We need a robot arm that stacks filled bags on pallets, complete with its bag gripper. The buyers are feed mills and cement packers. They run their own lines and pay for their own repairs, so their fitters must be able to mend it on site with hand tools and parts from a bearing dealer. Bags weigh 25 to 50 kg and are 350 to 440 mm wide, about 700 long and 100 to 160 thick. They always travel lying flat. I want eight bags a minute, two shifts a day, in a dusty hall (IP54).

It has to put bags down 2.5 m from its swing axis, at any height from a pallet deck at 150 mm to a last layer at 2.0 m, and swing at least 160° each way. The tool flange takes 190 kg including the gripper. Some buyers will fit their own tools, so make it ISO 9409-1-125-6-M10. Sites give us 400 V, air at 5.5 bar and M24 floor anchors. The control cabinet is bought elsewhere and isn't yours. If power or air fails, neither arm nor bag may drop. If the arm overruns its swing at full speed, I want to replace a cheap part and not the gearing. As delivered it must stay under 2.6 tonnes, so that a site forklift can set it down.

We'll build 300 a year, and it should cost us no more than €45,000 each without the cabinet. We're an iron foundry with a machine and plate shop. We have no boring mill, and only a small assembly crew.

The designer's answer:

**What a bag at 2.5 m asks for**

The hard places are the far edge of the pallet deck and the top layer. The tines' undersides hang 799 mm below the wrist pivot. I put the shoulder 1,910 mm above the floor, on a pedestal of 1,050, and make the arms 1,250 and 1,400 long.

With the lower arm level and the tines at 150 mm, the tool axis gets 2.79 m out. With the tines at 2.0 m it gets 3.0 m out. At 2.5 m out the tines rise to 2.56 m. Without the pedestal that would be 1.51 m, which misses the top layer.

A gantry could cover the same circle, but its legs would stand where forklifts bring the pallets.

**Both arm drives stay at the shoulder**

A motor at the elbow is the usual choice in six-axis arms. Motor and reducer weigh 80 kg, which adds 80 × 9.81 × 1.25 = 980 N·m to the lower arm's drive. That drive would also have to carry the upper arm's moment, up to 4,060 N·m, which a second drive at the shoulder passes straight to the turret. In all it would hold about 3,700 + 980 + 4,060 = 8,740 N·m, and a drive of this size gives 4,900.

So both drives sit at the shoulder. A crank and a rear link, on arms of 480 mm, move the upper arm by its tail. Load and wrist are about 290 kg at 1.4 m, or 3,980 N·m. Tail, crank and rear link balance most of the arm's own weight, so the drive holds about 4,060. A 35 N·m motor through 165:1 at 85% gives 4,900.

Bags only travel flat, so the wrist needs no tilting drive. A lower rod, a lever on the elbow axis and an upper rod keep it level. Lever, upper rod and wrist housing are A356, because each kilogram at the wrist costs the upper arm's drive 13.7 N·m, and each at the elbow costs the lower arm's 12.3. The other links and arms are ductile iron.

**Springs instead of a bigger drive**

With the lower arm level and a full load, gravity asks about 7,200 N·m at the shoulder. A larger reducer would mean a second type to buy and to keep as a spare. A counterweight 0.6 m behind the axis would have to weigh 3,500 / (9.81 × 0.6) = 595 kg, which takes the machine past 2.8 tonnes.

Three nested springs in a pivoting drum do it instead. They pull 26 kN on a lever of 134 mm and take off 3,500 N·m. The drive keeps about 3,700, so both arm axes share one motor and one reducer type. The cost limit decides this.

**A shoulder without line boring**

Two reducer seats in opposite cheeks would need boring in one line, and we have no mill for that. So only the far cheek sets the axis, with a seat of 336. The near bore is 338 and leaves 1 mm all round. The crank centres the near reducer, and its motor mount is bolted down last, where it then lies.

The crank's journal runs in a needle bearing inside the lower arm's hub. Near full stretch the rear link pulls on a lever of only 98 mm, so its force is 4,060 / 0.098 = 41 kN. Carried by the reducer, 186 mm to the side, that would tilt its bearings with 7.6 of their 11 kN·m before any acceleration. The needle bearing takes it 62 mm from the link's plane.

**Swing, cables and the overrun**

The harness needs the middle of the swing axis, so the reducer is hollow and the motor stands 324 mm off centre. A direct pair from an 18-tooth pinion would need a gear 576 mm across, too large for the housing. An idler bridges the gap: 18, 39 and 66 teeth of module 4, and 170:1 in all.

In the base the harness lies in one loose turn, 1,320 mm long. At full swing it twists by about 136° a metre.

A dog on the turret pushes a slider along a rod, so the arm can come round to the back from either side. The drive's own push, about 35 kN, only squeezes a buffer. In a crash a steel tube behind it folds by 44 mm at about 190 kN, which takes 8.4 kJ. With friction and brake I estimate 11.7 kJ, against 11.1 in the stretched, loaded arm. The tube is a turned piece that a fitter can replace.

**Holding a sagging, dusty bag**

Suction cups leak on dusty woven bags, and squeezing plates let a soft bag sag. Two swinging forks of eight stainless tines each carry it from below, and side combs strip it off as they open. The combs stand 494 mm apart. A row of holes brings each jaw inward in 45 mm steps, and one step leaves 404 for narrow bags.

A pad presses on the bag with 190 N. It leaves 180 mm above the tines when up and 80 when down.

With 1 g of lift, each fork carries (2 × 500 + 190) / 2 = 595 N. At the tine tips, 173 mm from the pivot, that is 103 N·m. Its two 40 mm cylinders give 110.

The tool axis has a 1.3 kW motor, 70:1 and 460 N·m. Gripper and bag have about 9 kg·m², so it is not the slow axis. Air and signals cross it in a rotary union, so no hose twists there.

**What we cast, cut and buy**

At 300 a year, patterns and cores pay for turret, arms, crank, links and base. Sand casting asks for draft, rounded edges and openings for the cores, and only seats, faces and holes are machined. The pedestal is straight-sided, so cut S235 plate welded together needs no large pattern; its top is faced after welding.

Gears are 16MnCr5, hobbed, case-hardened and ground. The gripper is mostly cut 6061 plate. We buy motors, reducers, cylinders, valves and the rotary union complete.

**Building and mending it**

Pedestal, base and swing reducer come first, then the turret. Crank, rear link and lower arm are joined on a bench and lowered between the cheeks. Reducers and motors go in from outside. Balancer, upper arm, rods and wrist follow. The harness is laid while base and arms are open, and the gripper goes on last.

Elbow, wrist and the ends of link and rods use standard tapered bearings (32008, 32010, 32012) on bolted pins and stubs, with plugged grease ways. A jack screw in the balancer's lid takes the preload off its pin. With the pin out, the springs still push the lid with 9 kN and need 91 mm to go slack, but short screws hold it by only 13. So four of its eight fastenings are M8 studs of 140 mm. The four short screws come out first, while the studs' nuts are still tight; then the nuts are backed off in turn, a little at a time. The gripper hangs on six M10 bolts.

**Check against the brief**

- **Payload, 190 kg with gripper:** met on holding torque, at 4,060 and 3,700 of 4,900 N·m. Missed on the lower arm's fatigue strength as drawn, at 139 MPa where 97 is allowed; it is to be tested once the arm is thickened.
- **Reach, 2.5 m at every height:** met; the least is 2.79 m, at the pallet deck.
- **Top layer at 2.0 m:** met, with 2.56 m at that reach.
- **Swing, 160° each way:** met, with 180°.
- **Bags:** width and thickness are met, and so is length: the tines span 546 mm with open ends, so 700 overhangs by 77 at each. Missed for the 50 kg bag: the weight of the pad adds about 5 N·m to the 103 and that of the fork about 2, which leaves nothing of the 110. The fork cylinders must have 50 mm bores, for 110 × (50/40)² = 172 N·m. Such a cylinder is about 64 mm wide. Tilted by 12° with the fork open, it reaches 34 mm below its trunnions, and the carriage lies at 33. So the trunnions must go higher, and the hoses that cross above them need another way.
- **Eight a minute:** to be tested. At peak torque a stretched 120° swing takes about 1.6 s, which leaves 4.3 of the 7.5 s. But the motors give their rated 35 N·m only to 1,500 rpm, and full axis speed needs nearly 4,000. So the cycle has to be worked out along their torque curve; if it exceeds 7.5 s, the motors must change.
- **Two shifts a day:** not shown. At 8 × 60 × 16 = 7,680 cycles a day, the life of reducers, bearings and springs and the motors' heat are still to be calculated.
- **IP54:** to be tested.
- **Power or air failure:** to be tested for the arm, which spring-applied brakes hold. They need 4,060 / 165 = 25 N·m at the motor, to be checked against their rating. Missed for the bag: bistable valves and a check valve hold the forks' air until it leaks away. One cylinder of each fork must therefore have a spring bolt that catches its piston at the end of the stroke, where the fork is shut, and lets go only for opening air.
- **Overrun:** to be tested; the margin is 5%. If the thicker arm uses that up, the crush tube must take more.
- **Under 2.6 tonnes:** met by estimate, at 2,335 kg with pedestal, gripper and the brackets that take the forklift's tines.
- **Flange, 400 V, M24 anchors:** met, with a 160 mm spigot and six M10 on a 125 mm circle, 400 V motors and eight 28 mm foot holes.
- **5.5 bar:** missed until the forks have their 50 mm cylinders.
- **Site repair:** met for the gripper, for changing motors once the arm is propped (their brakes hold it), for pivots with a bearing puller, and for taking out the balancer's springs, which the lid's long studs let out by spanner. Missed for spare motors, reducers and balancer springs, which come from their makers and not from a bearing dealer, and for the harness, which is potted in resin on the swing axis. Would the mills accept motors, reducers, springs and ready-potted harnesses from our own stock?
- **€45,000:** not costed. The shared shoulder drive, the welded pedestal and the single located cheek serve it.
- **No boring mill, small crew:** met for the turret's cheeks only. How we bore the other opposed seats in line, such as those in the lower arm's hub and at elbow and wrist, and the assembly hours, must be settled.

The lower arm's stress amplitude is estimated at up to 139 MPa, against 145 for the iron, and needs a fatigue test. A crack could drop the arm, so it must first be thickened to bring that under 145 / 1.5 = 97 MPa. The plain box between hub and fork has a section modulus of about 517 cm³, where 7,200 N·m makes only 14 MPa. So the peak sits at an opening or a corner, and has to be found before iron is added there; the added weight is to be worked out, as it eats into the 265 kg left under 2.6 tonnes and the overrun's margin of 5%.

Two more weak spots stay open. Each arm has its full range only when the other stands suitably, because the parallelograms must not fold flat; the controller must keep the angle between the arms within 30° to 169.5°, a degree short of the buffers. And the near motor mount has no dowel, so it must be set anew whenever it comes off, which a fitter has yet to prove with hand tools.

The model that follows doesn't have the new fork cylinders or the thicker lower arm yet. Next:

1. Redraw the fork cylinders with their trunnions and hoses, and test them with a full bag and no air. Release waits for this.
2. Recalculate the lower arm, then fatigue-test it. Release waits for this too.
3. Settle the spares. Release waits for this as well.
4. Before release, also work out cycle, life, cost, boring and assembly hours, and test brakes, overrun, sealing and the setting of the near motor mount.

design.py (build123d, millimetres) builds the pieces and their assembly, and ends with product, the parts list, where each made piece names the folder of its shop programs. Its other words: bodies: what moves as one, the first standing still; joins: how the copies of a body hold; joints: a tree, each at 0 in the pose drawn; stops: copies that meet at the end of a range; loops: pins that close a linkage; couples: gears, screws, belts and cables; followers: pushed along until they touch; springs: their two ends; order: each copy with the way it comes from, and how far; show: about six seconds of the product at work; stands: false if it is held, hung or bolted down; mounted: what a wall, door or bench holds; pushed: stays until it is moved on; carries: the load of its use; yearly: how many are made in a year; spec: the ratings, loads, sizes and flows of such a product; drives: what moves each axis; tools: tool points with their payload; unit: two parts of one bought reducer or screw; harnesses: wires and cables with their ends, holds and runs, cut to length; tolerances: datums, sizes and fits that matter, by piece. Part 1 of 6:

FILE: design.py
"""Four-axis bag palletizer, 190 kg payload, on its pedestal and with a fork gripper."""

import math
from collections import defaultdict, namedtuple
from functools import cache

from build123d import *


# ---------------------------------------------------------------- axes and links
PEDESTAL_H = 1050
SHOULDER_X, SHOULDER_Z = 260, 860  # from the swing axis and the base's face
LOWER_L, UPPER_L = 1250, 1400
TOOL_X, TOOL_Z = 260, -308  # flange face, from the wrist pivot
TAIL = (-480, 15)  # rear link's pins, on crank and upper arm
HORN = (372, 226)  # upper rod's pins, on lever and wrist
POST = (-300, 150)  # lower rod's pins, on turret and lever
LINK_Y, UPPER_ROD_Y, LOWER_ROD_Y, BALANCER_Y = -75, 157, 193, 130
TRUNNION = (-600, -35)  # balancer's trunnions, from the shoulder
LUG_R = 140  # balancer's pin, behind the shoulder axis
LEAN, DROOP, TWIST = 7, 33.5, -4
DRAFT = 1

UP, DOWN, FRONT, BACK, FAR, NEAR = (0, 0, 1), (0, 0, -1), (1, 0, 0), (-1, 0, 0), (0, 1, 0), (0, -1, 0)
SIDES = (-1, 1)
PITCH = {3: 0.5, 4: 0.7, 5: 0.8, 6: 1, 8: 1.25, 10: 1.5, 12: 1.75, 16: 2, 20: 2.5, 24: 3}
CLEAR = {3: 3.4, 4: 4.5, 5: 5.5, 6: 6.6, 8: 9, 10: 11, 12: 13.5, 16: 17.5, 20: 22}
HEAD = {3: 5.5, 4: 7, 5: 8.5, 6: 10, 8: 13, 10: 16, 12: 18, 16: 24, 20: 30, 24: 36}
SOCKET = {3: 2.5, 4: 3, 5: 4, 6: 5, 8: 6, 10: 8, 12: 10, 16: 14, 20: 17}
SLIP = 0.04  # comes off a shaft or spigot that slides into its H7 bore
LARGE_SLIP = 0.16  # the same, for large seats that centre no motor
TIGHT = 0.04  # a seat that a bearing's ring is pressed into is bored so much under, P7
BUSH_OVER = 0.06  # plain bushes are sold so much over their H7 seats
LEAD_IN = 0.8
SEAL_ENTRY, SEAL_LEAD = {32: 29.2, 50: 46.4, 62: 58.1, 75: 70.7, 85: 80.4, 110: 104.7}, 25  # DIN 3760: where a track's lead-in starts, and its angle

# ---------------------------------------------------------------- features
Eye = namedtuple("Eye", "x y r")  # in an outline: a round end about this centre
Holes = namedtuple("Holes", "kind d depth points out through sink")


def tangents(circles):
    """Heading of the line that leaves each circle for the next; a negative radius is a hollow."""
    return [math.atan2(v - y, u - x) + math.asin((r - s) / math.hypot(u - x, v - y))
            for (x, y, r), (u, v, s) in zip(circles, circles[1:] + circles[:1])]


def chamfered(corner, *neighbours):
    if len(corner) == 2 or corner[2] >= 0:
        return [corner]
    here = Vector(corner[:2])
    return [tuple(here + (here - Vector(p[:2])).normalized() * corner[2])[:2] for p in neighbours]


def outline(corners, inset=0):
    """A closed wire through corners (x, y), (x, y, radius) or (x, y, -chamfer) and round Eyes, moved inward by inset."""
    corners = [p for a, c, b in zip(corners[-1:] + corners, corners, corners[1:] + corners[:1]) for p in chamfered(c, a, b)]
    if sum(a[0] * b[1] - a[1] * b[0] for a, b in zip(corners, corners[1:] + corners[:1])) < 0:
        corners = corners[::-1]
    ways, circles = tangents([c if isinstance(c, Eye) else (*c[:2], 0) for c in corners]), []
    for k, c in enumerate(corners):
        turn = math.remainder(ways[k] - ways[k - 1], math.tau)
        r, mid = math.copysign(c[2], turn) if len(c) > 2 else 0, ways[k - 1] + turn / 2
        reach = r / math.cos(turn / 2)
        circles.append(c if isinstance(c, Eye) else (c[0] - reach * math.sin(mid), c[1] + reach * math.cos(mid), r))

    def on(k, way):
        x, y, r = circles[k % len(circles)]
        return Vector(x + (r - inset) * math.sin(way), y - (r - inset) * math.cos(way))

    edges = []
    for k, (_, _, r) in enumerate(circles):
        if r:
            turn = (ways[k] - ways[k - 1]) % math.copysign(math.tau, r)
            edges.append(Edge.make_three_point_arc(on(k, ways[k - 1]), on(k, ways[k - 1] + turn / 2), on(k, ways[k])))
        if (on(k, ways[k]) - on(k + 1, ways[k])).length > 1e-6:
            edges.append(Edge.make_line(on(k, ways[k]), on(k + 1, ways[k])))
    return Wire(edges)


def rect(x0, x1, y0, y1, r=0):
    return [(x0, y0, r), (x1, y0, r), (x1, y1, r), (x0, y1, r)]


def across(axis, at):
    """Sketch plane square to an axis: it carries (y, z) for x, (x, z) for y and (x, y) for z."""
    return {"x": Plane.YZ.offset(at), "y": Plane.XZ.offset(-at), "z": Plane.XY.offset(at)}[axis]


def prism(corners, axis, start, end):
    with BuildPart() as part:
        extrude(across(axis, start) * Face(outline(corners)), (start - end) if axis == "y" else (end - start))
    return part.part


def slab(corners, axis, start, end, edge=5, parting=None):
    """A cast plate, drafted from its parting (the middle, unless given), with rounded edges."""
    parting = (start + end) / 2 if parting is None else parting
    with BuildPart() as part:
        loft([across(axis, at) * Face(outline(corners, abs(at - parting) * math.tan(math.radians(DRAFT))))
              for at in sorted({start, parting, end})], ruled=True)
        if edge:
            fillet([e for e in part.edges() for at in {start, end} - {parting}
                    if abs(tuple(e.center())["xyz".index(axis)] - at) < 1e-3], edge)
    return part.part


def eased(rows, step):
    """Rows at even steps, on curves that pass through the given ones and never overshoot them."""
    rates = [[(v - u) / (b[0] - a[0]) for u, v in zip(a, b)] for a, b in zip(rows, rows[1:])]
    slopes = [rates[0], *([2 * p * q / (p + q) if p * q > 0 else 0 for p, q in zip(a, b)] for a, b in zip(rates, rates[1:])), rates[-1]]
    count = round((rows[-1][0] - rows[0][0]) / step)
    for i in range(count + 1):
        at = rows[0][0] + (rows[-1][0] - rows[0][0]) * i / count
        k = max(j for j in range(len(rates)) if rows[j][0] <= at)
        h = rows[k + 1][0] - rows[k][0]
        t = (at - rows[k][0]) / h
        yield [(1 - t) ** 2 * ((1 + 2 * t) * a + t * h * p) + t * t * ((3 - 2 * t) * b + (t - 1) * h * q)
               for a, b, p, q in zip(rows[k], rows[k + 1], slopes[k], slopes[k + 1])]


def lofted(rows, axis, wall=0, step=40, drafted=False):
    """A flowing body through rounded sections: (z, x0, x1, y0, y1, radius) along z, (x, z0, z1, y0, y1, radius) along x.
    With wall it is the room inside; drafted, it leans both ways from its middle in y."""
    sections = []
    for at, u0, u1, y0, y1, r in eased(rows, step):
        a, b, c, d = rect(u0 + wall, u1 - wall, y0 + wall, y1 - wall, max(r - wall, 6))
        crown, y = (y1 - y0) / 2 * math.tan(math.radians(1.5 * DRAFT)), (y0 + y1) / 2
        corners = [a, b, (u1 + crown, y, 40), c, d, (u0 - crown, y, 40)] if drafted else [a, b, c, d]
        plane = Plane.XY.offset(at) if axis == "z" else Plane((at, 0, 0), x_dir=UP, z_dir=BACK)
        sections.append(plane * Face(outline(corners)))
    with BuildPart() as part:
        loft(sections)
    return part.part


def facing(point, out, x=None):
    """A place whose z points along out."""
    return Plane(point, x_dir=x or (FRONT if not out[0] else UP if out[1] else FAR), z_dir=out).location


def spun(profile, point=(0, 0, 0), out=UP):
    """A half section (radius, height), revolved."""
    with BuildPart() as part:
        revolve(Plane.XZ * Face(outline(profile)), Axis.Z)
    return part.part.transform_shape(Matrix(facing(point, out).wrapped.Transformation()))


def boss(d, length, point, out, edge=3):
    """A cast boss that rises from point, with draft."""
    return spun([(0, 0), (d / 2, 0), (d / 2 - length * math.tan(math.radians(DRAFT)), length, edge), (0, length)], point, out)


def barrel(d, length, point, out=FAR, edge=3):
    """A cast barrel about point, drafted both ways from its middle."""
    r = d / 2 - length / 2 * math.tan(math.radians(DRAFT))
    return spun([(0, -length / 2), (r, -length / 2, edge), (d / 2, 0), (r, length / 2, edge), (0, length / 2)], point, out)


def tube(inner, outer, start, end, point=(0, 0, 0), out=UP):
    return spun(rect(inner / 2, outer / 2, start, end), point, out)


def stepped(start, outside, inside=()):
    """Half section of a turned piece from its steps (diameter, up to), with a lead-in at every edge."""
    def flank(steps, way):
        points, z = [], start
        for k, (d, end) in enumerate(steps):
            first = k == 0 or way * (d - steps[k - 1][0]) > 3 * LEAD_IN
            last = k == len(steps) - 1 or way * (d - steps[k + 1][0]) > 3 * LEAD_IN
            points += [(d / 2 - way * LEAD_IN, z), (d / 2, z + LEAD_IN)] if first else [(d / 2, z)]
            points += [(d / 2, end - LEAD_IN), (d / 2 - way * LEAD_IN, end)] if last else [(d / 2, end)]
            z = end
        return points
    return flank(outside, 1) + (flank(inside, -1)[::-1] if inside else [(0, outside[-1][1]), (0, start)])


def tracked(profile, d, *ends):
    """That half section with a long lead-in at the low (-1) or high (1) end of the track of a seal of bore d."""
    profile, r, entry = list(profile), (d - SLIP) / 2, SEAL_ENTRY[d] / 2
    for end in ends:
        k = [k for k, p in enumerate(profile) if p[0] == r][-(end > 0)]
        z = profile[k + end][1]
        profile[k], profile[k + end] = (r, z - end * (r - entry) / math.tan(math.radians(SEAL_LEAD))), (entry, z)
    return profile


def polar(r, angle):
    return r * math.cos(math.radians(angle)), r * math.sin(math.radians(angle))


def ring(count, r, centre, axis="z", start=0, step=None):
    """Points of a bolt circle."""
    spots = [polar(r, start + k * (step or 360 / count)) for k in range(count)]
    return [tuple(Vector(centre) + across(axis, 0).from_local_coords(spot)) for spot in spots]


def four(x, y, z):
    return [(i * x, j * y, z) for i in SIDES for j in SIDES]


def tapped(size, depth, points, out, through=False):
    return Holes("tap", size, depth, points, out, through, 0)


def cleared(size, depth, points, out, sink=0):
    """Clearance holes for screws of that size, counterbored sink deep."""
    return Holes("drill", CLEAR[size], depth, points, out, True, (HEAD[size] + 2, sink) if sink else 0)


def drilled(d, depth, points, out, through=True):
    return Holes("drill", d, depth, points, out, through, 0)


def tooling(axis, *points):
    """Holes through a casting, by which it is screwed to its fixture."""
    return drilled(8, 1400, [(a, 700, b) if axis == "y" else (a, b, 700) for a, b in points], FAR if axis == "y" else UP)


def bored(d, depth, points, out, through=False):
    """H7 seats, each with a lead-in."""
    return Holes("bore", d, depth, points, out, through, 0)


DOWEL_D, DOWEL_L, DOWEL_PROUD = 12, 24, 9  # ISO 8734
DIAMOND_SLIP, DIAMOND_LAND, DIAMOND_RELIEF = 0.1, 2, 2  # a diamond pin's head: under its hole, its lands' width, off each relieved side
PIN_POSITION = 0.1  # of the holes of a pair of pins
BUFFER_D, BUFFER_H, BUFFER_STUD = 63, 25, 15


def dowel_seats(points, out):
    return bored(DOWEL_D, DOWEL_L - DOWEL_PROUD + 2, points, out)


def dowel_holes(points, out):
    return bored(DOWEL_D, DOWEL_PROUD + 3, points, out)


def gauge_hole(depth, point, out, through=False):
    """Each axis has a pair of these, which take the homing gauge when it stands at zero."""
    return bored(8, depth, [point], out, through)


def buffer_taps(points, out):
    return tapped(10, BUFFER_STUD + 3, points, out)


def buffer_bosses(taps, length):
    return [boss(BUFFER_D + 7, length, Vector(p) - Vector(taps.out) * length, taps.out, 2) for p in taps.points]


def tilted(angle):
    """A way in the arm's plane, from +x toward +z."""
    x, z = polar(1, angle)
    return x, 0, z


def hole_tools(*sets):
    """What the holes take away. A blind thread is drilled three pitches deeper."""
    tools = []
    for h in sets:
        r = h.d / 2
        mouth = [(h.sink[0] / 2, 0), (h.sink[0] / 2, -h.sink[1]), (r, -h.sink[1])] if h.sink else [(r, 0)]
        mouth = [(r + LEAD_IN, 0), (r, -LEAD_IN)] if h.kind == "bore" else mouth
        floor = [(r, -h.depth), (0, -h.depth)]
        if h.kind == "tap" and not h.through:
            core, end = r - PITCH[h.d] / 2, -h.depth - 3 * PITCH[h.d]
            floor[1:] = [(core, -h.depth), (core, end), (0, end)]
        tool = spun([(0, 0), *mouth, *floor])
        tools += [tool.moved(facing(p, h.out)) for p in h.points]
    return tools


def seats(holes, lift=0):
    """Places of the screws in those holes, their heads lift above the mouth."""
    return [facing(p, holes.out) * Pos(0, 0, -holes.sink[1] if holes.sink else lift) for p in holes.points]


def threads(*sets):
    return [{"male": False, "d": h.d, "pitch": PITCH[h.d], "from": p, "to": Vector(p) - Vector(h.out) * h.depth}
            for h in sets if h.kind == "tap" for p in h.points]


def machined(blank, *holes):
    """A blank with its seats and holes."""
    with BuildPart() as part:
        add(blank)
        add(hole_tools(*holes), mode=Mode.SUBTRACT)
    return part.part


def plate(corners, thickness, holes=(), windows=()):
    """A flat piece on z = 0."""
    with BuildPart() as part:
        with BuildSketch():
            add(Face(outline(corners)))
            for window in windows:
                add(Face(outline(window)), mode=Mode.SUBTRACT)
        extrude(amount=thickness)
        if holes:
            add(hole_tools(*holes), mode=Mode.SUBTRACT)
    return part.part


# ---------------------------------------------------------------- pedestal and base
PEDESTAL_PLATE, PEDESTAL_WALL = 25, 10
PEDESTAL_LOW, PEDESTAL_HIGH = (480, 92), (365, 48)  # inside: half width, cut corner
FOOT_HALF, FOOT_WINDOW = 600, 380
TOP_X, TOP_Y, TOP_CORNER = 418, 395, 62
BASE_X, BASE_Y, BASE_T, NECK_R, NECK_Z, NECK_WALL, BASE_ROOF = 378, 340, 35, 240, 215, 20, 138
NECK_SEAM, NECK_RIM_T, NECK_HUB_R, NECK_BOLT_R = 173, 20, 202, 219  # the plate on the neck, which carries the swing reducer
NECK_MOUTH = 340
BOX_X, BOX_Y, BOX_Z, BOX_WALL = -390, 150, 205, 16  # connector box behind the neck
ANCHORS = [*four(335, 218, 0), *four(262, 295, 0)]
SWING_BOLT_R, SWING_BORE = 150, 100
SLEEVE_FLANGE = (130, 6)

FOOT_HOLES = [drilled(28, PEDESTAL_PLATE, [*four(545, 400, PEDESTAL_PLATE), *four(400, 545, PEDESTAL_PLATE)], UP)]
BASE_DOWELS = [(s * 298, s * 256, 0) for s in SIDES]
GLIDE_D, GLIDE_T, GLIDE_SCREW_R = 2 * (NECK_R - NECK_WALL) - 6, 3, 22  # the harness lies on this disc
GLIDE_HOLES = cleared(6, GLIDE_T, ring(2, GLIDE_SCREW_R, (0, 0, GLIDE_T)), UP)
BASE_DRAIN = tapped(10, PEDESTAL_PLATE, [(0, 0, PEDESTAL_PLATE)], UP, True)
TOP_HOLES = [tapped(20, PEDESTAL_PLATE, [(x, y, PEDESTAL_PLATE) for x, y, _ in ANCHORS], UP, True),
             dowel_seats([(x, y, PEDESTAL_PLATE) for x, y, _ in BASE_DOWELS], UP),
             BASE_DRAIN, tapped(6, 12, ring(2, GLIDE_SCREW_R, (0, 0, PEDESTAL_PLATE)), UP)]
ANCHOR_HOLES = cleared(20, BASE_T, [(x, y, BASE_T) for x, y, _ in ANCHORS], UP)
SHOE_X, SHOE_Y, SHOE_T, SHOE_BOLT_X, SHOE_BOLT_Y, BRACKET_X = 420, 296, 30, -90, 21, 25
BRACKET_BOLT, BRACKET_FOOT = 24, 30
SHOE_TAPS = tapped(16, BASE_T, [p for s in SIDES for p in four(SHOE_X + SHOE_BOLT_X, SHOE_Y + s * SHOE_BOLT_Y, BASE_T)], UP, True)
CARRIER_TAPS = tapped(16, 32, ring(12, SWING_BOLT_R, (0, 0, NECK_Z), start=15), UP)
BASE_TOOLING = tooling("z", *(polar(190, 20 + 90 * k) for k in range(4)))
PANEL_Z, PANEL_T = 122, 6
PANEL_SCREWS = four(BOX_Y - 10, 55, PANEL_T)
PANEL_TAPS = tapped(6, 12, [(BOX_X, u, PANEL_Z + v) for u, v, _ in PANEL_SCREWS], BACK)
BATTERY_X, BATTERY_WINDOW, BATTERY_T = -305, 45, 3  # hatch in the box's far wall, over the encoders' cell
BATTERY_WAY = (0, *polar(1, DRAFT))
CLAMP_AT, CLAMP_WALL, CLAMP, CLAMP_SCREW_Y, TRUNK_D = (-215, 100), 25, (30, 71, 58), 26, 35  # DIN 3015 clamp of the harness
BATTERY_SEAT, CLAMP_SEAT = (facing((x, BOX_Y + 4 - z * math.tan(math.radians(DRAFT)), z), BATTERY_WAY) for x, z in ((BATTERY_X, PANEL_Z), CLAMP_AT))
CLAMP_HOLES = cleared(6, CLAMP_WALL, [tuple((CLAMP_SEAT * Pos(0, s * CLAMP_SCREW_Y)).position) for s in SIDES], BATTERY_WAY)
BATTERY_HOLES = cleared(6, BATTERY_T, four(55, 55, BATTERY_T), UP)
BATTERY_TAPS = tapped(6, 12, [tuple((BATTERY_SEAT * Pos(x, y)).position) for x, y, _ in BATTERY_HOLES.points], BATTERY_WAY)
EARTH_TAP = tapped(6, 14, [(-372, 85, 62)], BACK)
DRAIN_R, DRAIN_Z, DRAIN_D = 168, 203, 8.5  # the swing's grease leaves through its carrier and the neck plate
SWING_DRAIN = tapped(10, 14, [(0, NECK_HUB_R + 1, DRAIN_Z)], FAR)
DRAIN_WAYS = [drilled(DRAIN_D, NECK_HUB_R + 6 - DRAIN_R, SWING_DRAIN.points, FAR, False), drilled(DRAIN_D, NECK_Z - DRAIN_Z, [(0, DRAIN_R, NECK_Z)], UP, False)]
NECK_TAPS = tapped(16, 23, ring(16, NECK_BOLT_R, (0, 0, NECK_SEAM), start=11.25), UP)
NECK_DOWELS = dowel_seats(ring(2, 186, (0, 0, NECK_SEAM), start=60), UP)
NECK_RIM_HOLES = cleared(16, NECK_RIM_T, [(x, y, NECK_SEAM + NECK_RIM_T) for x, y, _ in NECK_TAPS.points], UP)
NECK_TOOLING = tooling("z", *(polar(92, 45 + 90 * k) for k in range(4)))
NECK_PIN_HOLES, NECK_SLEEVE_SEAT = dowel_holes(NECK_DOWELS.points, DOWN), bored(*SLEEVE_FLANGE, [(0, 0, NECK_Z)], UP)
GUTTER_HOLE = drilled(22, 45, [(-86, -267, 45)], UP)
# The swing's stop lies in a trough that is cast on the box: a slider on a rod, which lets the turret's dog come round to the back from either side
STOP_R, STOP_Z, STOP_ROD_D, STOP_END = 355, 240, 45, 148
TROUGH_HALF, TROUGH_WALL, TROUGH_END, TROUGH_TOP = 34, 10, 28, 270
STOP_TAPS = [tapped(16, TROUGH_END, [(-STOP_R, s * (STOP_END + TROUGH_END), STOP_Z)], (0, s, 0), True) for s in SIDES]
RATING_PLATE, RATING_WAY = (64, 60, 1), (0, *polar(1, 180 - DRAFT))
RATING_SEATS = [facing((-332, z * math.tan(math.radians(DRAFT)) - BOX_Y - 4, z), RATING_WAY) for z in (92, 158)]
RATING_HOLES = cleared(3, RATING_PLATE[2], [(s * 27, 0, RATING_PLATE[2]) for s in SIDES], UP)
RATING_TAPS = tapped(3, 7, [tuple((seat * Pos(x, y)).position) for seat in RATING_SEATS for x, y, _ in RATING_HOLES.points], RATING_WAY)
SWING_HOME, SWING_HOME_Z = polar(298, 164.5), 213
BASE_PIN_HOLES = [dowel_holes(BASE_DOWELS, DOWN), NECK_DOWELS, gauge_hole(16, (*SWING_HOME, SWING_HOME_Z), UP)]
BASE_HOLES = [BASE_TOOLING, ANCHOR_HOLES, BATTERY_TAPS, SHOE_TAPS, NECK_TAPS, PANEL_TAPS, CLAMP_HOLES, EARTH_TAP, *STOP_TAPS, RATING_TAPS]
Bridge = namedtuple("Bridge", "point spur")
BRIDGE_D, SPUR_L, SPUR_HEAD, TIES_AT = 16, 48, (12, 40, 40), (14, 28)  # head: thick, wide, from the bar


def tie_bridge(bridge, half):
    """A cast bar from wall to wall, with a spur that the harness is tied to. Two ties lie captive between the bar and the spur's cross head."""
    r, (thick, wide, far) = BRIDGE_D / 2 - 1, SPUR_HEAD
    return [tube(0, BRIDGE_D, -half, half, bridge.point, FAR), spun([(0, 0), (r, 0), (r, SPUR_L, -1), (0, SPUR_L)]).moved(facing(*bridge, FAR)),
            spun([(0, -wide / 2), (thick / 2, -wide / 2, 3), (thick / 2, wide / 2, 3), (0, wide / 2)], Vector(bridge.point) + Vector(bridge.spur) * far, FAR)]


def pedestal_facet(corner):
    """A wall or corner strip: half widths below and above, length up the slope, and place."""
    (r0, w0), (r1, w1) = [((2 * h - c) / math.sqrt(2), c / math.sqrt(2)) if corner else (h, h - c) for h, c in (PEDESTAL_LOW, PEDESTAL_HIGH)]
    rise = PEDESTAL_H - 2 * PEDESTAL_PLATE
    tilt = math.atan2(r0 - r1, rise)
    length = (rise - PEDESTAL_WALL * math.sin(tilt)) / math.cos(tilt)
    return [(-w0, 0), (w0, 0), (w1, length), (-w1, length)], Pos(0, -r0, PEDESTAL_PLATE) * Rot(90 - math.degrees(tilt), 0, 0)


def make_pedestal_foot():
    return plate(rect(-FOOT_HALF, FOOT_HALF, -FOOT_HALF, FOOT_HALF, 60), PEDESTAL_PLATE, FOOT_HOLES,
                 [rect(-FOOT_WINDOW, FOOT_WINDOW, -FOOT_WINDOW, FOOT_WINDOW, 100)])


def make_pedestal_wall():
    return plate(pedestal_facet(False)[0], PEDESTAL_WALL)


def make_pedestal_corner():
    return plate(pedestal_facet(True)[0], PEDESTAL_WALL)


def quartered(quarter):
    """An outline that is symmetric both ways, from its first quarter."""
    half = quarter + [(-x, y, r) for x, y, r in quarter[::-1]]
    return half + [(-x, -y, r) for x, y, r in half]


def make_pedestal_top():
    """Faced after welding; it shuts the base from below."""
    return plate(quartered([(TOP_X, TOP_Y - TOP_CORNER, 10), (TOP_X - TOP_CORNER, TOP_Y, 10)]), PEDESTAL_PLATE, TOP_HOLES)


def make_glide_disc():
    return machined(tube(20, GLIDE_D, 0, GLIDE_T), GLIDE_HOLES)


def stop_trough():
    """Its side walls tie its two ends together. They dip under the reducer's screws, and the rear one has a drain."""
    half, end = TROUGH_HALF + TROUGH_WALL, STOP_END + TROUGH_END
    with BuildPart() as part:
        add(prism(rect(-STOP_R - half, half - STOP_R, -end, end, 36), "z", BOX_Z - 3, TROUGH_TOP))
        add([prism(rect(-STOP_R - TROUGH_HALF, TROUGH_HALF - STOP_R, -STOP_END, STOP_END, 4), "z", BOX_Z, TROUGH_TOP),
             prism([(-110, TROUGH_TOP), (-70, 250, 20), (70, 250, 20), (110, TROUGH_TOP)], "x", -STOP_R - half, half - STOP_R),
             prism(rect(-12, 12, BOX_Z, BOX_Z + 12), "x", -STOP_R - half, -STOP_R)], mode=Mode.SUBTRACT)
    return part.part


@cache
def base_skin():
    with BuildPart() as part:
        add(slab(quartered([(BASE_X - 30, 140, 30), (BASE_X, 180, 30), (BASE_X, BASE_Y, 25), (215, BASE_Y, 30), (175, BASE_Y - 30, 30)]),
                 "z", 0, BASE_T, 4, parting=0))
        add(spun([(0, 0), (328, 0), (326, 47, 6), (300, 47, 10), (290, 41, 10), (NECK_R + 3, 41, 25), (NECK_R, NECK_SEAM, 2), (0, NECK_SEAM)]))
        add(slab(rect(BOX_X - 20, -150, -BOX_Y - 4, BOX_Y + 4, 12), "z", 0, BOX_Z, 6, parting=0))
        add(spun([(0, NECK_SEAM), (NECK_R + 5, NECK_SEAM, 3), (NECK_R + 7, NECK_Z), (0, NECK_Z)]), mode=Mode.SUBTRACT)
        add(boss(30, SWING_HOME_Z - BOX_Z, (*SWING_HOME, BOX_Z), UP))
        split(bisect_by=Plane.YZ.offset(BOX_X))
        add(stop_trough())
    return part.part


@cache
def base_room():
    r = NECK_R - NECK_WALL
    with BuildPart() as part:
        add(prism(rect(BOX_WALL + 4 - BOX_Y, BOX_Y - BOX_WALL - 4, 48, BOX_Z - BOX_WALL, 12), "x", BOX_X - 10, -165))
        add(spun([(0, BASE_ROOF), (NECK_R + NECK_WALL, BASE_ROOF, 15), (NECK_R + NECK_WALL, NECK_Z), (0, NECK_Z)]), mode=Mode.SUBTRACT)
        add(spun([(0, -10), (r, -10), (r - 3, BASE_ROOF, 20), (NECK_MOUTH / 2, BASE_ROOF, 10), (NECK_MOUTH / 2, NECK_SEAM + 10), (0, NECK_SEAM + 10)]))
        add(prism(rect(BATTERY_X - BATTERY_WINDOW, BATTERY_X + BATTERY_WINDOW, PANEL_Z - BATTERY_WINDOW, PANEL_Z + BATTERY_WINDOW, 15), "y", 100, BOX_Y + 20))
        # bosses for the harness clamp and the earth screw
        x, y, z = EARTH_TAP.points[0]
        add([prism(rect(-20, 20, -40, 40, 5), "z", -CLAMP_WALL, -10).moved(CLAMP_SEAT), prism(rect(y - 15, y + 15, 30, z + 14, 8), "x", x, x + 28)], mode=Mode.SUBTRACT)
    return part.part


def hollowed(skin, room):
    with BuildPart() as part:
        add(skin)
        add(room, mode=Mode.SUBTRACT)
    return part.part


def make_base():
    return machined(hollowed(base_skin(), base_room()), *BASE_HOLES, *BASE_PIN_HOLES, GUTTER_HOLE)


@cache
def neck_plate_casting():
    """Its bore is rounded below for the harness."""
    inner, rim, ledge = NECK_MOUTH / 2 - 4, NECK_R - 2, NECK_SEAM + NECK_RIM_T
    return spun([(SWING_BORE / 2, NECK_SEAM - 6, 15), (inner - 3, NECK_SEAM - 6, 3), (inner, NECK_SEAM), (rim, NECK_SEAM), (rim - 0.5, ledge, 2),
                 (NECK_HUB_R + 1, ledge), (NECK_HUB_R, NECK_Z, 2), (SWING_BORE / 2, NECK_Z)])


def make_neck_plate():
    return machined(neck_plate_casting(), NECK_TOOLING, NECK_RIM_HOLES, NECK_PIN_HOLES, NECK_SLEEVE_SEAT, CARRIER_TAPS, SWING_DRAIN, *DRAIN_WAYS)


SLIDER, SLIDER_NOSE, STOP_BUFFER = (64, 60, 89), (24, 24), (62, 8)  # wide, long, high; long, high; across, long
DOG_R, DOG_L, DOG_H = (325, 367), 50, 26
# The drive's own push, 35 kN, only squeezes a buffer. In a crash the tube behind it folds by 44 at 190 kN, and is then replaced.
# With the slider's friction and the brake that takes 11.7 kJ; the stretched arm with its full load has 11.1 at full speed.
CRUSH_D, CRUSH_WALL, CRUSH_L, CRUSH_FLANGE = 58, 4.5, 66.5, 4
CRUSH_TUBE = stepped(0, [(STOP_BUFFER[0], CRUSH_FLANGE), (CRUSH_D, CRUSH_L)], [(STOP_ROD_D + 0.2, CRUSH_FLANGE), (CRUSH_D - 2 * CRUSH_WALL, CRUSH_L)])
STOP_TRAVEL, STOP_ROD_HALF, STOP_SCREW_L = STOP_END - CRUSH_L - STOP_BUFFER[1] - SLIDER[1] / 2, STOP_END - 1.5, 50
STOP_ROD = stepped(-STOP_ROD_HALF, [(STOP_ROD_D - 2 * SLIP, STOP_ROD_HALF)])
STOP_ROD_SOCKETS = [drilled(16.2, STOP_SCREW_L - TROUGH_END - STOP_END + STOP_ROD_HALF, [(0, 0, s * STOP_ROD_HALF)], (0, 0, s), False) for s in SIDES]
SLIDER_BORE = bored(STOP_ROD_D, SLIDER[1], [(0, 0, SLIDER[1])], UP, True)
SLIDER_TOP = BOX_Z + 2 + SLIDER[2] - STOP_Z


def make_stop_slider():
    """The dog meets its nose. Its foot runs just over the trough's floor, which keeps it upright."""
    (wide, long, high), (nose, rise) = SLIDER, SLIDER_NOSE
    half = [(long / 2, SLIDER_TOP - high), (long / 2, SLIDER_TOP - rise), (nose / 2, SLIDER_TOP - rise), (nose / 2, SLIDER_TOP)]
    side = [(y, long / 2 + s * z) for s in SIDES for z, y in half[::s]]
    return machined(prism(side, "x", -wide / 2, wide / 2), SLIDER_BORE)


def make_stop_rod():
    """It hangs on two set screws, which reach into its ends."""
    return machined(spun(STOP_ROD), *STOP_ROD_SOCKETS)


def make_crush_tube():
    return spun(CRUSH_TUBE)


def make_rating_plate():
    wide, high, thick = RATING_PLATE
    return plate(rect(-wide / 2, wide / 2, -high / 2, high / 2, 3), thick, [RATING_HOLES])


CLAMP_TAPS = tapped(6, 7, [(0, s * CLAMP_SCREW_Y, -CLAMP[2] - 7) for s in SIDES], DOWN, True)


def make_harness_clamp():
    """Two lined shells and their nut plate."""
    long, wide, high = CLAMP
    with BuildPart() as part:
        add(prism(rect(-long / 2, long / 2, -wide / 2, wide / 2, 3), "z", -high - CLAMP_TAPS.depth, 0))
        add([tube(0, TRUNK_D, -long, long, (0, 0, -high / 2), FRONT),
             *hole_tools(CLAMP_TAPS, cleared(6, high, [(x, y, 0) for x, y, _ in CLAMP_TAPS.points], UP))], mode=Mode.SUBTRACT)
    return part.part


def make_battery_hatch():
    return plate(rect(-64, 64, -64, 64, 8), BATTERY_T, [BATTERY_HOLES])


SHOE_HOLES = [cleared(16, SHOE_T, [(SHOE_BOLT_X, s * SHOE_BOLT_Y, SHOE_T) for s in SIDES], UP),
              tapped(16, SHOE_T, [(BRACKET_X + x, y, z) for x, y, z in four(BRACKET_BOLT, BRACKET_BOLT, SHOE_T)], UP, True),
              drilled(14, SHOE_T, [(98, s * BRACKET_BOLT, SHOE_T) for s in SIDES], UP)]
BRACKET_HOLES = cleared(16, BRACKET_FOOT, four(BRACKET_BOLT, BRACKET_BOLT, BRACKET_FOOT), UP)


def make_bracket_shoe():
    return plate(rect(-120, 120, -50, 50, 12), SHOE_T, SHOE_HOLES)


def window_tool(corners, half):
    """An opening through a casting that is parted at x = 0: narrowest at the parting."""
    with BuildPart() as part:
        loft([across("x", x) * Face(outline(corners, -abs(x) * math.tan(math.radians(3 * DRAFT)))) for x in (-half, 0, half)], ruled=True)
    return part.part


@cache
def fork_bracket_casting():
    """Shipping bracket: a pocket for a forklift's tine under a lifting eye, on a gusset."""
    with BuildPart() as part:
        add(slab([(20, 4, 6), (62, 4, 10), (100, 30, 40), (344, 116, 14), (344, 222, 14), (76, 222, 14), (76, 100, 60), (44, 28, 6), (20, 28, 6)], "x", -23, 23, 4))
        add(slab([(180, 210, 5), (308, 210, 5), Eye(244, 266, 32)], "x", -10, 10, 4))
        add(prism([(-46, 0), (62, 0), (74, 20, 5), (64, 48, 5), (46, BRACKET_FOOT), (-46, BRACKET_FOOT)], "x", -46, 46))
        for window in (rect(104, 318, 138, 202, 10), [(208, 224, 4), (280, 224, 4), Eye(244, 264, 17)], rect(126, 166, 72, 112, 19)):
            add(window_tool(window, 24), mode=Mode.SUBTRACT)
    return part.part


def make_fork_bracket():
    return machined(fork_bracket_casting(), BRACKET_HOLES)


# ---------------------------------------------------------------- pivots
Bearing = namedtuple("Bearing", "bore outside width seal_bore seal_width shoulder")
ROD_BEARING = Bearing(40, 68, 19, 50, 7, 58)  # ISO 355 32008
ELBOW_BEARING = Bearing(60, 95, 23, 75, 8, 85)  # ISO 355 32012
WRIST_BEARING = Bearing(50, 80, 20, 62, 8, 70)  # ISO 355 32010
EYE_HALF, EYE_GAP, EAR_T, POST_T = 30, 3, 32, 80
CLEVIS_IN = EYE_HALF + EYE_GAP
CLEVIS_OUT = CLEVIS_IN + EAR_T
CAP_D, CAP_T, CAP_BOLT_R = 108, 10, 44
CHEEK_IN, CHEEK_OUT, HUB_HALF = 105, 160, 100  # forks at elbow and wrist, and the upper arm's hubs between them
ELBOW_BOLT_R, WRIST_BOLT_R = 68, 50


def eye_seats(x, y, z, bearing=ROD_BEARING, half=EYE_HALF, wall=None):
    """Seats for two bearings and their seals, one from each side, with a shoulder between."""
    deep = bearing.width + bearing.seal_width
    return [h for s in SIDES for h in (bored(bearing.outside - TIGHT, deep, [(x, y + s * half, z)], (0, s, 0)),
                                       drilled(bearing.shoulder, wall or half, [(x, y + s * half, z)], (0, s, 0)))]


def eye_grease(r, length, out):
    """At each end of a link, a plugged way leads in between the two bearings."""
    ends = [(tuple(Vector(out) * at), tuple(Vector(out) * s)) for s, at in zip(SIDES, (-r, length + r))]
    return [tapped(6, 8, [p], way) for p, way in ends] + [drilled(CLEAR[4], r + 1 - ROD_BEARING.shoulder / 2, [p], way) for p, way in ends]


def cap_taps(x, y, z, out):
    return tapped(6, 12, ring(4, CAP_BOLT_R, (x, y, z), "y", 45), out)


def clevis_seats(x, y, z):
    return [*(bored(ROD_BEARING.seal_bore, EAR_T, [(x, y + s * CLEVIS_OUT, z)], (0, s, 0), True) for s in SIDES),
            cap_taps(x, y - CLEVIS_OUT, z, NEAR)]


def post_seats(x, y, z):
    """Seat of a pin that carries a rod's eye at y on its free end."""
    face = y + CLEVIS_IN + POST_T
    return [bored(ROD_BEARING.seal_bore, POST_T, [(x, face, z)], FAR, True), cap_taps(x, face, z, FAR)]


def stub_taps(r, z, side):
    return tapped(8, 19, ring(6, r, (0, side * CHEEK_OUT, z), "y"), (0, side, 0))


# ---------------------------------------------------------------- turret, about the swing axis at the base's face
TURRET_Z, TURRET_FLANGE, TURRET_R, TURRET_BOLT_R, TURRET_WALL = 300, 32, 322, 298, 28
GEAR_ROOF, TURRET_FLOOR, SWING_MOTOR_Z = 398, 420, 470
SWING_MODULE, SWING_TEETH, SWING_WAY = 4, (66, 39, 18), 232  # centre gear, idler, pinion
IDLER_AT = polar(SWING_MODULE * (SWING_TEETH[0] + SWING_TEETH[1]) / 2, SWING_WAY)
PINION_AT = polar(SWING_MODULE * (sum(SWING_TEETH) + SWING_TEETH[1]) / 2, SWING_WAY)
SWING_CASE_D, SWING_SEAL, IDLER_SEAT, IDLER_FACE = 460, (110, 130, 12), (25, 22), 392
PAD = 6  # machined pads stand so far above the casting
OUTPUT_Y, SIDE_IN, SIDE_OUT, SIDE_RING, CASE_END, MOTOR_Y = 215, 235, 295, 345, 305, 335  # shoulder, from the middle outward
SIDE_R, MOUNT_Y, MOUNT_R = {-1: 250, 1: 212}, {-1: 266, 1: 297}, {-1: 198, 1: 212}  # near and far cheek, and the motor mounts on their outer faces
MOUNT_LEDGE = -82  # the near mount's flange ends so far under the axis
MOUNT_BOLTS = {-1: [(15, 225, -15, 15), (3, 181, 225, 45)], 1: [(16, 192, 11.25, 22.5)]}  # count, radius, first angle, step
MOUNT_DOWEL = polar(192, 90)  # of the far mount
CASE_D, OUTPUT_BOLT_R, OUTPUT_D, OUTPUT_PILOT, HUB_RECESS = 336, 92, 224, 6, 6  # seats of an RV-500N class reducer
HUB_Y = OUTPUT_Y + OUTPUT_PILOT
DRUM_HALF, SUPPORT_GAP, SUPPORT_T, TRUNNION_D, TRUNNION_BOLT_R = 121, 3, 38, 36, 29
Servo = namedtuple("Servo", "square spigot bolt bolt_r body brake encoder collar collar_l shaft shaft_l key")
BIG_SERVO = Servo(180, 114.3, 12, 100, 165, 215, 258, 42, 78, 35, 107, 10)
SMALL_SERVO = Servo(130, 110, 8, 72.5, 100, 140, 175, 28, 27, 22, 46, 6)
TURRET_ROWS = [(320, -280, 280, -280, 280, 276), (400, -280, 286, -283, 283, 276), (500, -250, 362, -318, 318, 226),
               (610, -160, 418, -336, 336, 190), (720, -45, 450, -341, 341, 170), (785, 5, 460, -341, 341, 165)]
CHEEK_LUG = [(240, 0), (250, -14), (282, -92), (276, -106), (225, -150), (120, -215), (160, -110)]
GUARD_X, GUARD_Y, GUARD_Z = 140, 345, 570  # a cable guard under each arm motor
GUARD_SCREWS = four(54, 55, 0)
TURRET_BRIDGE = Bridge((162, 0, 620), (-0.8, 0, -0.6))
SLEEVE_CAP_TAPS = tapped(6, 12, ring(4, 77, (0, 0, TURRET_FLOOR + PAD), start=45), UP)
AXIS = (SHOULDER_X, 0, SHOULDER_Z)
TRUNNION_X, TRUNNION_Z = SHOULDER_X + TRUNNION[0], SHOULDER_Z + TRUNNION[1]
POST_X, POST_Z = SHOULDER_X + POST[0], SHOULDER_Z + POST[1]
SUPPORT_FACES = [(TRUNNION_X, BALANCER_Y + s * (DRUM_HALF + SUPPORT_GAP + SUPPORT_T), TRUNNION_Z) for s in SIDES]
# The balancer's near support stands on the flange and runs on over the floor: it is as stiff as the far one, so the drum stays square
SUPPORT_ROOTS = [[(-308, 310, 6), (-90, 410, 6), (-262, 640, 80)], [(-70, 450, 6), (-15, 610, 6), (-225, 670, 80)]]


def motor_taps(servo, centre, depth):
    return tapped(servo.bolt, depth, ring(4, servo.bolt_r, centre, start=45), UP)


TURRET_TAPS = tapped(12, 22, ring(14, TURRET_BOLT_R, (0, 0, TURRET_Z), start=SWING_WAY + 33.75, step=22.5), DOWN)
SIDE_TAPS = [tapped(12, MOUNT_Y[-1] - SIDE_IN, ring(count, r, (SHOULDER_X, s * MOUNT_Y[s], SHOULDER_Z), "y", start, step), (0, s, 0), s < 0)
             for s in SIDES for count, r, start, step in MOUNT_BOLTS[s]]
TURRET_DOWELS = dowel_seats(ring(2, TURRET_BOLT_R, (0, 0, TURRET_Z), start=SWING_WAY + 90), DOWN)
SIDE_DOWEL = dowel_seats([(SHOULDER_X + MOUNT_DOWEL[0], MOUNT_Y[1], SHOULDER_Z + MOUNT_DOWEL[1])], FAR)
# The far cheek alone sets the shoulder's axis. The near reducer has room all round: the crank's bearing centres it, and its mount is bolted where it then lies.
CASE_FLOAT, PILOT_SLIP = 1, 0.02
CHEEK_BORES = [bored(CASE_D + 2 * CASE_FLOAT * (s < 0), MOUNT_Y[s] - SIDE_IN, [(SHOULDER_X, s * MOUNT_Y[s], SHOULDER_Z)], (0, s, 0), True) for s in SIDES]
ARC_R, ARC_TOP, ARC_FROM, ARC_SWEEP = 335, 340, -26, 90  # raised rim, tapped for dogs that limit the swing to a zone
# The bowl overhangs the rim, so its taps go right through from the faced flange below, between the case's taps
ARC_TAPS = tapped(16, ARC_TOP - TURRET_Z, ring(6, 311, (0, 0, TURRET_Z), start=ARC_FROM + 10.5, step=15), DOWN, True)
# Buffers for the lower arm leaning forward and back, and for the crank at its lowest
TURRET_BUFFERS = [buffer_taps([(394, s * 100, 689.5) for s in SIDES], tilted(96)), buffer_taps([(284, 78, 656)], BACK),
                  buffer_taps([(-196, -26, 611)], UP)]
TURRET_PIN_HOLES = [SIDE_DOWEL, TURRET_DOWELS, gauge_hole(TURRET_FLANGE, (*SWING_HOME, TURRET_Z + TURRET_FLANGE), UP, True)]
SWING_MOTOR_TAPS = motor_taps(BIG_SERVO, (*PINION_AT, SWING_MOTOR_Z), 20)
IDLER_TAP = tapped(8, 18, [(*IDLER_AT, IDLER_FACE + IDLER_SEAT[1])], DOWN)
TRUNNION_TAPS = [tapped(6, 14, ring(4, TRUNNION_BOLT_R, p, "y", 45), (0, s, 0)) for s, p in zip(SIDES, SUPPORT_FACES)]
GUARD_TAPS = [tapped(6, 12, [(GUARD_X + u, s * GUARD_Y, GUARD_Z + v) for u, v, _ in GUARD_SCREWS], (0, s, 0)) for s in SIDES]
TURRET_TOOLING = tooling("y", (GUARD_X, 520), (GUARD_X, 612), (-325, 730))
SWING_GREASE = tapped(10, TURRET_FLOOR - GEAR_ROOF, ring(3, 160, (0, 0, TURRET_FLOOR), start=-70, step=110), UP, True)  # inlet and vents
TURRET_HOLES = [TURRET_TOOLING, SWING_GREASE, TURRET_TAPS, *SIDE_TAPS, SWING_MOTOR_TAPS, IDLER_TAP, *TRUNNION_TAPS, *GUARD_TAPS, SLEEVE_CAP_TAPS,
                ARC_TAPS, *TURRET_BUFFERS, bored(SWING_CASE_D, 25, [(0, 0, TURRET_Z)], DOWN, True),
                bored(SWING_SEAL[1], SWING_SEAL[2], [(0, 0, TURRET_FLOOR + PAD)], UP),
                bored(*IDLER_SEAT, [(*IDLER_AT, IDLER_FACE)], DOWN),
                bored(BIG_SERVO.spigot, 8, [(*PINION_AT, SWING_MOTOR_Z)], UP), *CHEEK_BORES,
                *(bored(TRUNNION_D, SUPPORT_T, [p], (0, s, 0), True) for s, p in zip(SIDES, SUPPORT_FACES)),
                *post_seats(POST_X, LOWER_ROD_Y, POST_Z)]

@cache
def turret_casting():
    with BuildPart() as room:
        add(lofted(TURRET_ROWS + [(825, 25, 462, -341, 341, 165)], "z", TURRET_WALL))
        split(bisect_by=Plane.XY.offset(TURRET_FLOOR))
        add([tube(0, 2 * (MOUNT_R[s] + TURRET_WALL), SIDE_IN + 8, 400, AXIS, (0, s, 0)) for s in SIDES], mode=Mode.SUBTRACT)
    with BuildPart() as part:
        # the bowl, with a saddle for the lower arm in front and an open back for crank and swing motor
        add(lofted(TURRET_ROWS, "z"))
        add(room.part, mode=Mode.SUBTRACT)
        add(prism(rect(-228, 228, 690, 1000, 90), "x", SHOULDER_X, 600), mode=Mode.SUBTRACT)
        add(prism(rect(-228, 228, 550, 1000, 40), "x", -400, SHOULDER_X), mode=Mode.SUBTRACT)
        add(prism(rect(-400, -70, -450, -105, 30), "z", TURRET_FLOOR + 2, 900), mode=Mode.SUBTRACT)
        # flange, stop dog, gear housing and motor seat
        top = TURRET_Z + TURRET_FLANGE
        add(spun([(0, TURRET_Z), (TURRET_R, TURRET_Z), (TURRET_R, top, -3), (0, top)]))
        revolve((Plane.XZ * Face(outline([(270, TURRET_Z + 4), (ARC_R, TURRET_Z + 4, -2), (ARC_R, ARC_TOP, -3), (270, ARC_TOP)]))).rotate(Axis.Z, ARC_FROM),
                Axis.Z, ARC_SWEEP)
        add(slab([(300, -52, 5), (370, -34, 8), (370, 34, 8), (300, 52, 5)], "z", TURRET_Z, ARC_TOP - 4, 3, parting=TURRET_Z))
        add(prism(rect(*DOG_R, -DOG_L / 2, DOG_L / 2, 3), "z", TURRET_Z - DOG_H, TURRET_Z))
        add(slab([Eye(*IDLER_AT, 106), Eye(*PINION_AT, 62)], "z", TURRET_Z + 12, TURRET_FLOOR - 4, 8))
        add(spun([(0, 400), (58, 400), (58, 428, 8), (74, 446), (0, 446)], (*PINION_AT, 0)))
        add(slab(rect(-90, 90, -90, 90, 18), "z", SWING_MOTOR_Z - 34, SWING_MOTOR_Z, 3).moved(Pos(*PINION_AT)))
        add([boss(196, PAD + 2, (0, 0, TURRET_FLOOR - 2), UP, -3), boss(40, 32, (*IDLER_AT, TURRET_FLOOR - 8), UP, -3)])
        # cheeks, and room outside them for the motor mounts
        near, far = SIDE_R[-1], SIDE_R[1]
        add([spun([(0, SIDE_IN), (SIDE_R[s], SIDE_IN, -2), (SIDE_R[s], MOUNT_Y[s], -2), (0, MOUNT_Y[s])], AXIS, (0, s, 0)) for s in SIDES])
        add([tube(0, 2 * MOUNT_R[s] + 8, MOUNT_Y[s], 400, AXIS, (0, s, 0)) for s in SIDES], mode=Mode.SUBTRACT)
        add(prism(rect(-50, 550, SHOULDER_Z + MOUNT_LEDGE - 8, 900), "y", -400, -MOUNT_Y[-1]), mode=Mode.SUBTRACT)
        add(spun([(0, -SIDE_IN), (near - 4, -SIDE_IN), (near - 4, -172), (195, -150), (195, 160), (far - 4, 172), (far - 4, SIDE_IN), (0, SIDE_IN)],
                 AXIS, FAR), mode=Mode.SUBTRACT)
        # the buffers' seats
        add([seat for taps, length in zip(TURRET_BUFFERS, (36, 36, 90)) for seat in buffer_bosses(taps, length)])
        x, y, z = TURRET_BUFFERS[1].points[0]
        add(slab([(x + 6, 450, 2), (x + 6, z + 22, 5), (x + 40, z + 22, 20), (405, 640, 5), (343, 510, 5)], "y", y - 12, y + 12, 0))
        add([slab(rect(x - 21, x + 21, GUARD_Z - 75, GUARD_Z + 75, 12), "y", *sorted((s * GUARD_Y, s * 295)), 3) for s in SIDES for x in (GUARD_X - 54, GUARD_X + 54)])
        add(slab([(SHOULDER_X + x, SHOULDER_Z + z, 4) for x, z in CHEEK_LUG], "y", 4 - MOUNT_Y[-1], -SIDE_IN - 3, 0))
        # post of the lower rod and the balancer's two supports
        add(slab([Eye(POST_X, POST_Z, 50), (66, 810, 5), (80, 925, 5), (185, 1048, 5)], "y", MOUNT_Y[1] - 35, MOUNT_Y[1] - 4, 3))
        add(barrel(114, POST_T, (POST_X, LOWER_ROD_Y + CLEVIS_IN + POST_T / 2, POST_Z), edge=-3))
        for s, (x, y, z), root in zip(SIDES, SUPPORT_FACES, SUPPORT_ROOTS):
            mid = y - s * SUPPORT_T / 2
            add(slab([Eye(x, z, 41), (x - 25 + 20 * s, 620 + 20 * s, 150), *root], "y", mid - 15, mid + 15, 5))
            add(barrel(90, SUPPORT_T, (x, mid, z), edge=-3))
        add(tie_bridge(TURRET_BRIDGE, 325))
        # gear room and cable ways
        add(spun([(0, TURRET_Z), (SWING_CASE_D / 2 - 3, TURRET_Z), (SWING_CASE_D / 2 - 3, TURRET_Z + 25), (255, TURRET_Z + 25, -5), (255, GEAR_ROOF, -8),
                  (SWING_SEAL[0] / 2 + 3, GEAR_ROOF), (SWING_SEAL[0] / 2 + 3, 440), (0, 440)]), mode=Mode.SUBTRACT)
        add(prism([Eye(*IDLER_AT, 90), Eye(*PINION_AT, 46)], "z", 338, GEAR_ROOF), mode=Mode.SUBTRACT)
        add(boss(32, GEAR_ROOF + 1 - IDLER_FACE, (*IDLER_AT, GEAR_ROOF + 1), DOWN, -0.5))
        add(tube(0, 88, 390, SWING_MOTOR_Z, (*PINION_AT, 0)), mode=Mode.SUBTRACT)
        add([prism(rect(-25, 62, TURRET_FLOOR + 6, 500, 20), "y", s * 350, s * 220) for s in SIDES], mode=Mode.SUBTRACT)
    return part.part


def make_turret():
    return machined(turret_casting(), *TURRET_HOLES, *TURRET_PIN_HOLES)


# ---------------------------------------------------------------- lower arm, about the shoulder, along z
LOWER_ROWS = [(0, -140, 150, -166, 166, 18), (100, -105, 146, -166, 166, 18), (220, -40, 132, -162, 162, 20), (380, -30, 130, -153, 153, 22),
              (470, -14, 131, -149, 149, 22), (640, -16, 135, -144, 144, 22), (860, -18, 136, -146, 146, 22), (1040, -24, 120, -154, 154, 18),
              (1150, -34, 96, -156, 156, 16), (1260, -50, 70, -156, 156, 16)]
LOWER_WALL, LOWER_HUB_R, LOWER_HUB_HALF, LOWER_NECK_R, ELBOW_R = 13, 162, 170, 120, 88
# The fork's floor closes the box behind the harness's throat, and carries the swing's torque from cheek to cheek
FORK_FLOOR, FORK_FLOOR_T, THROAT_R = 1110, 40, 40
SCOOP_ROWS = [(770, 142, 300, -120, 120, 60), (880, 124, 300, -112, 112, 60), (960, 93, 300, -107, 107, 55),
              (1060, 43, 300, 1 - CHEEK_IN, CHEEK_IN - 1, 40), (1150, 0, 300, 2 - CHEEK_IN, CHEEK_IN - 2, 30)]
HOME_LUG = [(-22, 217, 10), (100, 217, 10), (123, 250, 10), (123, 280, 10), (88, 326, 10), (35, 326, 10), (-22, 298, 10)]
LOWER_HOME, UPPER_HOME = (50, 266), (14, 108)  # the gauge's places, from shoulder and elbow
LOWER_RANGE, UPPER_RANGE, ELBOW_RANGE = (-46, 91), (-16.5, 121), (29, 170.5)  # from buffer to buffer: lean, droop, and the angle between the arms
BACK_DOG = [(*polar(r, 270 + LOWER_RANGE[0] - angle), 6) for r, angle in ((140, 0), (236, 0), (236, 10), (140, 30))]
BACK_PADS, STRETCH_Y = [(950, 35, -28), (1064, 45, -36)], -33  # height, half length, face
# The upper arm's tail meets this buffer when the arms are stretched
STRETCH_BUFFER = tapped(10, 22, [(BACK_PADS[0][2] - STRETCH_Y * math.tan(math.radians(DRAFT)), STRETCH_Y, BACK_PADS[0][0])], (*polar(1, 180 + DRAFT), 0), True)
HAND_HOLES, HAND_HOLE_D, HAND_COVER_D, HAND_BOLT_R = [(48, 163, 330), (60, 152, 762)], 100, 132, 58  # beside the harness's two ties
HAND_TAPS = tapped(6, 12, [p for hole in HAND_HOLES for p in ring(4, HAND_BOLT_R, hole, "y", 45)], FAR)
# The crank's journal runs in the arm's near wall, so that the rear link's pull closes there and doesn't tilt the reducers.
CRANK_BEARING, CRANK_SEAL, CRANK_BEARING_DEEP = (120, 150, 30), (130, 160, 12), 48  # RNA 4824 with its inner ring, and DIN 3760
NEEDLE_SEAT = bored(CRANK_BEARING[1] - TIGHT, CRANK_BEARING_DEEP, [(0, -LOWER_HUB_HALF, 0)], NEAR)
NIPPLE_WAY = tilted(9)
HUB_NIPPLE = tapped(8, 8, [tuple(Vector(NIPPLE_WAY) * (LOWER_HUB_R - 2.5) + Vector(0, 15 - LOWER_HUB_HALF))], NIPPLE_WAY)
HUB_GREASE_WAY = drilled(6.5, 86, HUB_NIPPLE.points, NIPPLE_WAY)
LUG_PIN_D, LUG_SLOT, LUG_BOSS_R, LUG_FACE, LUG_END, LUG_SCREW_Y = 25, 20, 46, 74, 173, 87
LOWER_BRIDGES = [Bridge((14, 0, 300), UP), Bridge((20, 0, 790), DOWN)]
ELBOW_TAPS = [stub_taps(ELBOW_BOLT_R, LOWER_L, s) for s in SIDES]


def output_taps(side):
    return tapped(16, 27.5, ring(12, OUTPUT_BOLT_R, (0, side * OUTPUT_Y, 0), "y", 15), (0, side, 0))


def output_pilot(side):
    return bored(OUTPUT_D, OUTPUT_PILOT, [(0, side * HUB_Y, 0)], (0, side, 0))


def output_dowel(side):
    return dowel_seats([(OUTPUT_BOLT_R, side * OUTPUT_Y, 0)], (0, side, 0))


def hub_plug(side):
    """A plug shuts the fixture's hole in the hub, which lies within the reducer's O-ring."""
    return tapped(10, 12, [(0, side * (OUTPUT_Y - HUB_RECESS), 0)], (0, side, 0), side > 0)


LOWER_TOOLING = tooling("y", (0, 0), (0, 190), (100, 150), (30, 1140))  # holes for the fixture
LUG_SEAT = bored(LUG_PIN_D, LUG_END - LUG_FACE, [(-LUG_R, LUG_END, 0)], FAR, True)
LUG_TAP = tapped(8, LUG_BOSS_R - LUG_PIN_D / 2 + 1, [(-LUG_R - LUG_BOSS_R, LUG_SCREW_Y, 0)], BACK, True)
BEARING_FLOOR, BEARING_WALL = -117, 12
BEARING_PLUG = tapped(10, BEARING_WALL, [(0, BEARING_FLOOR, 0)], NEAR, True)
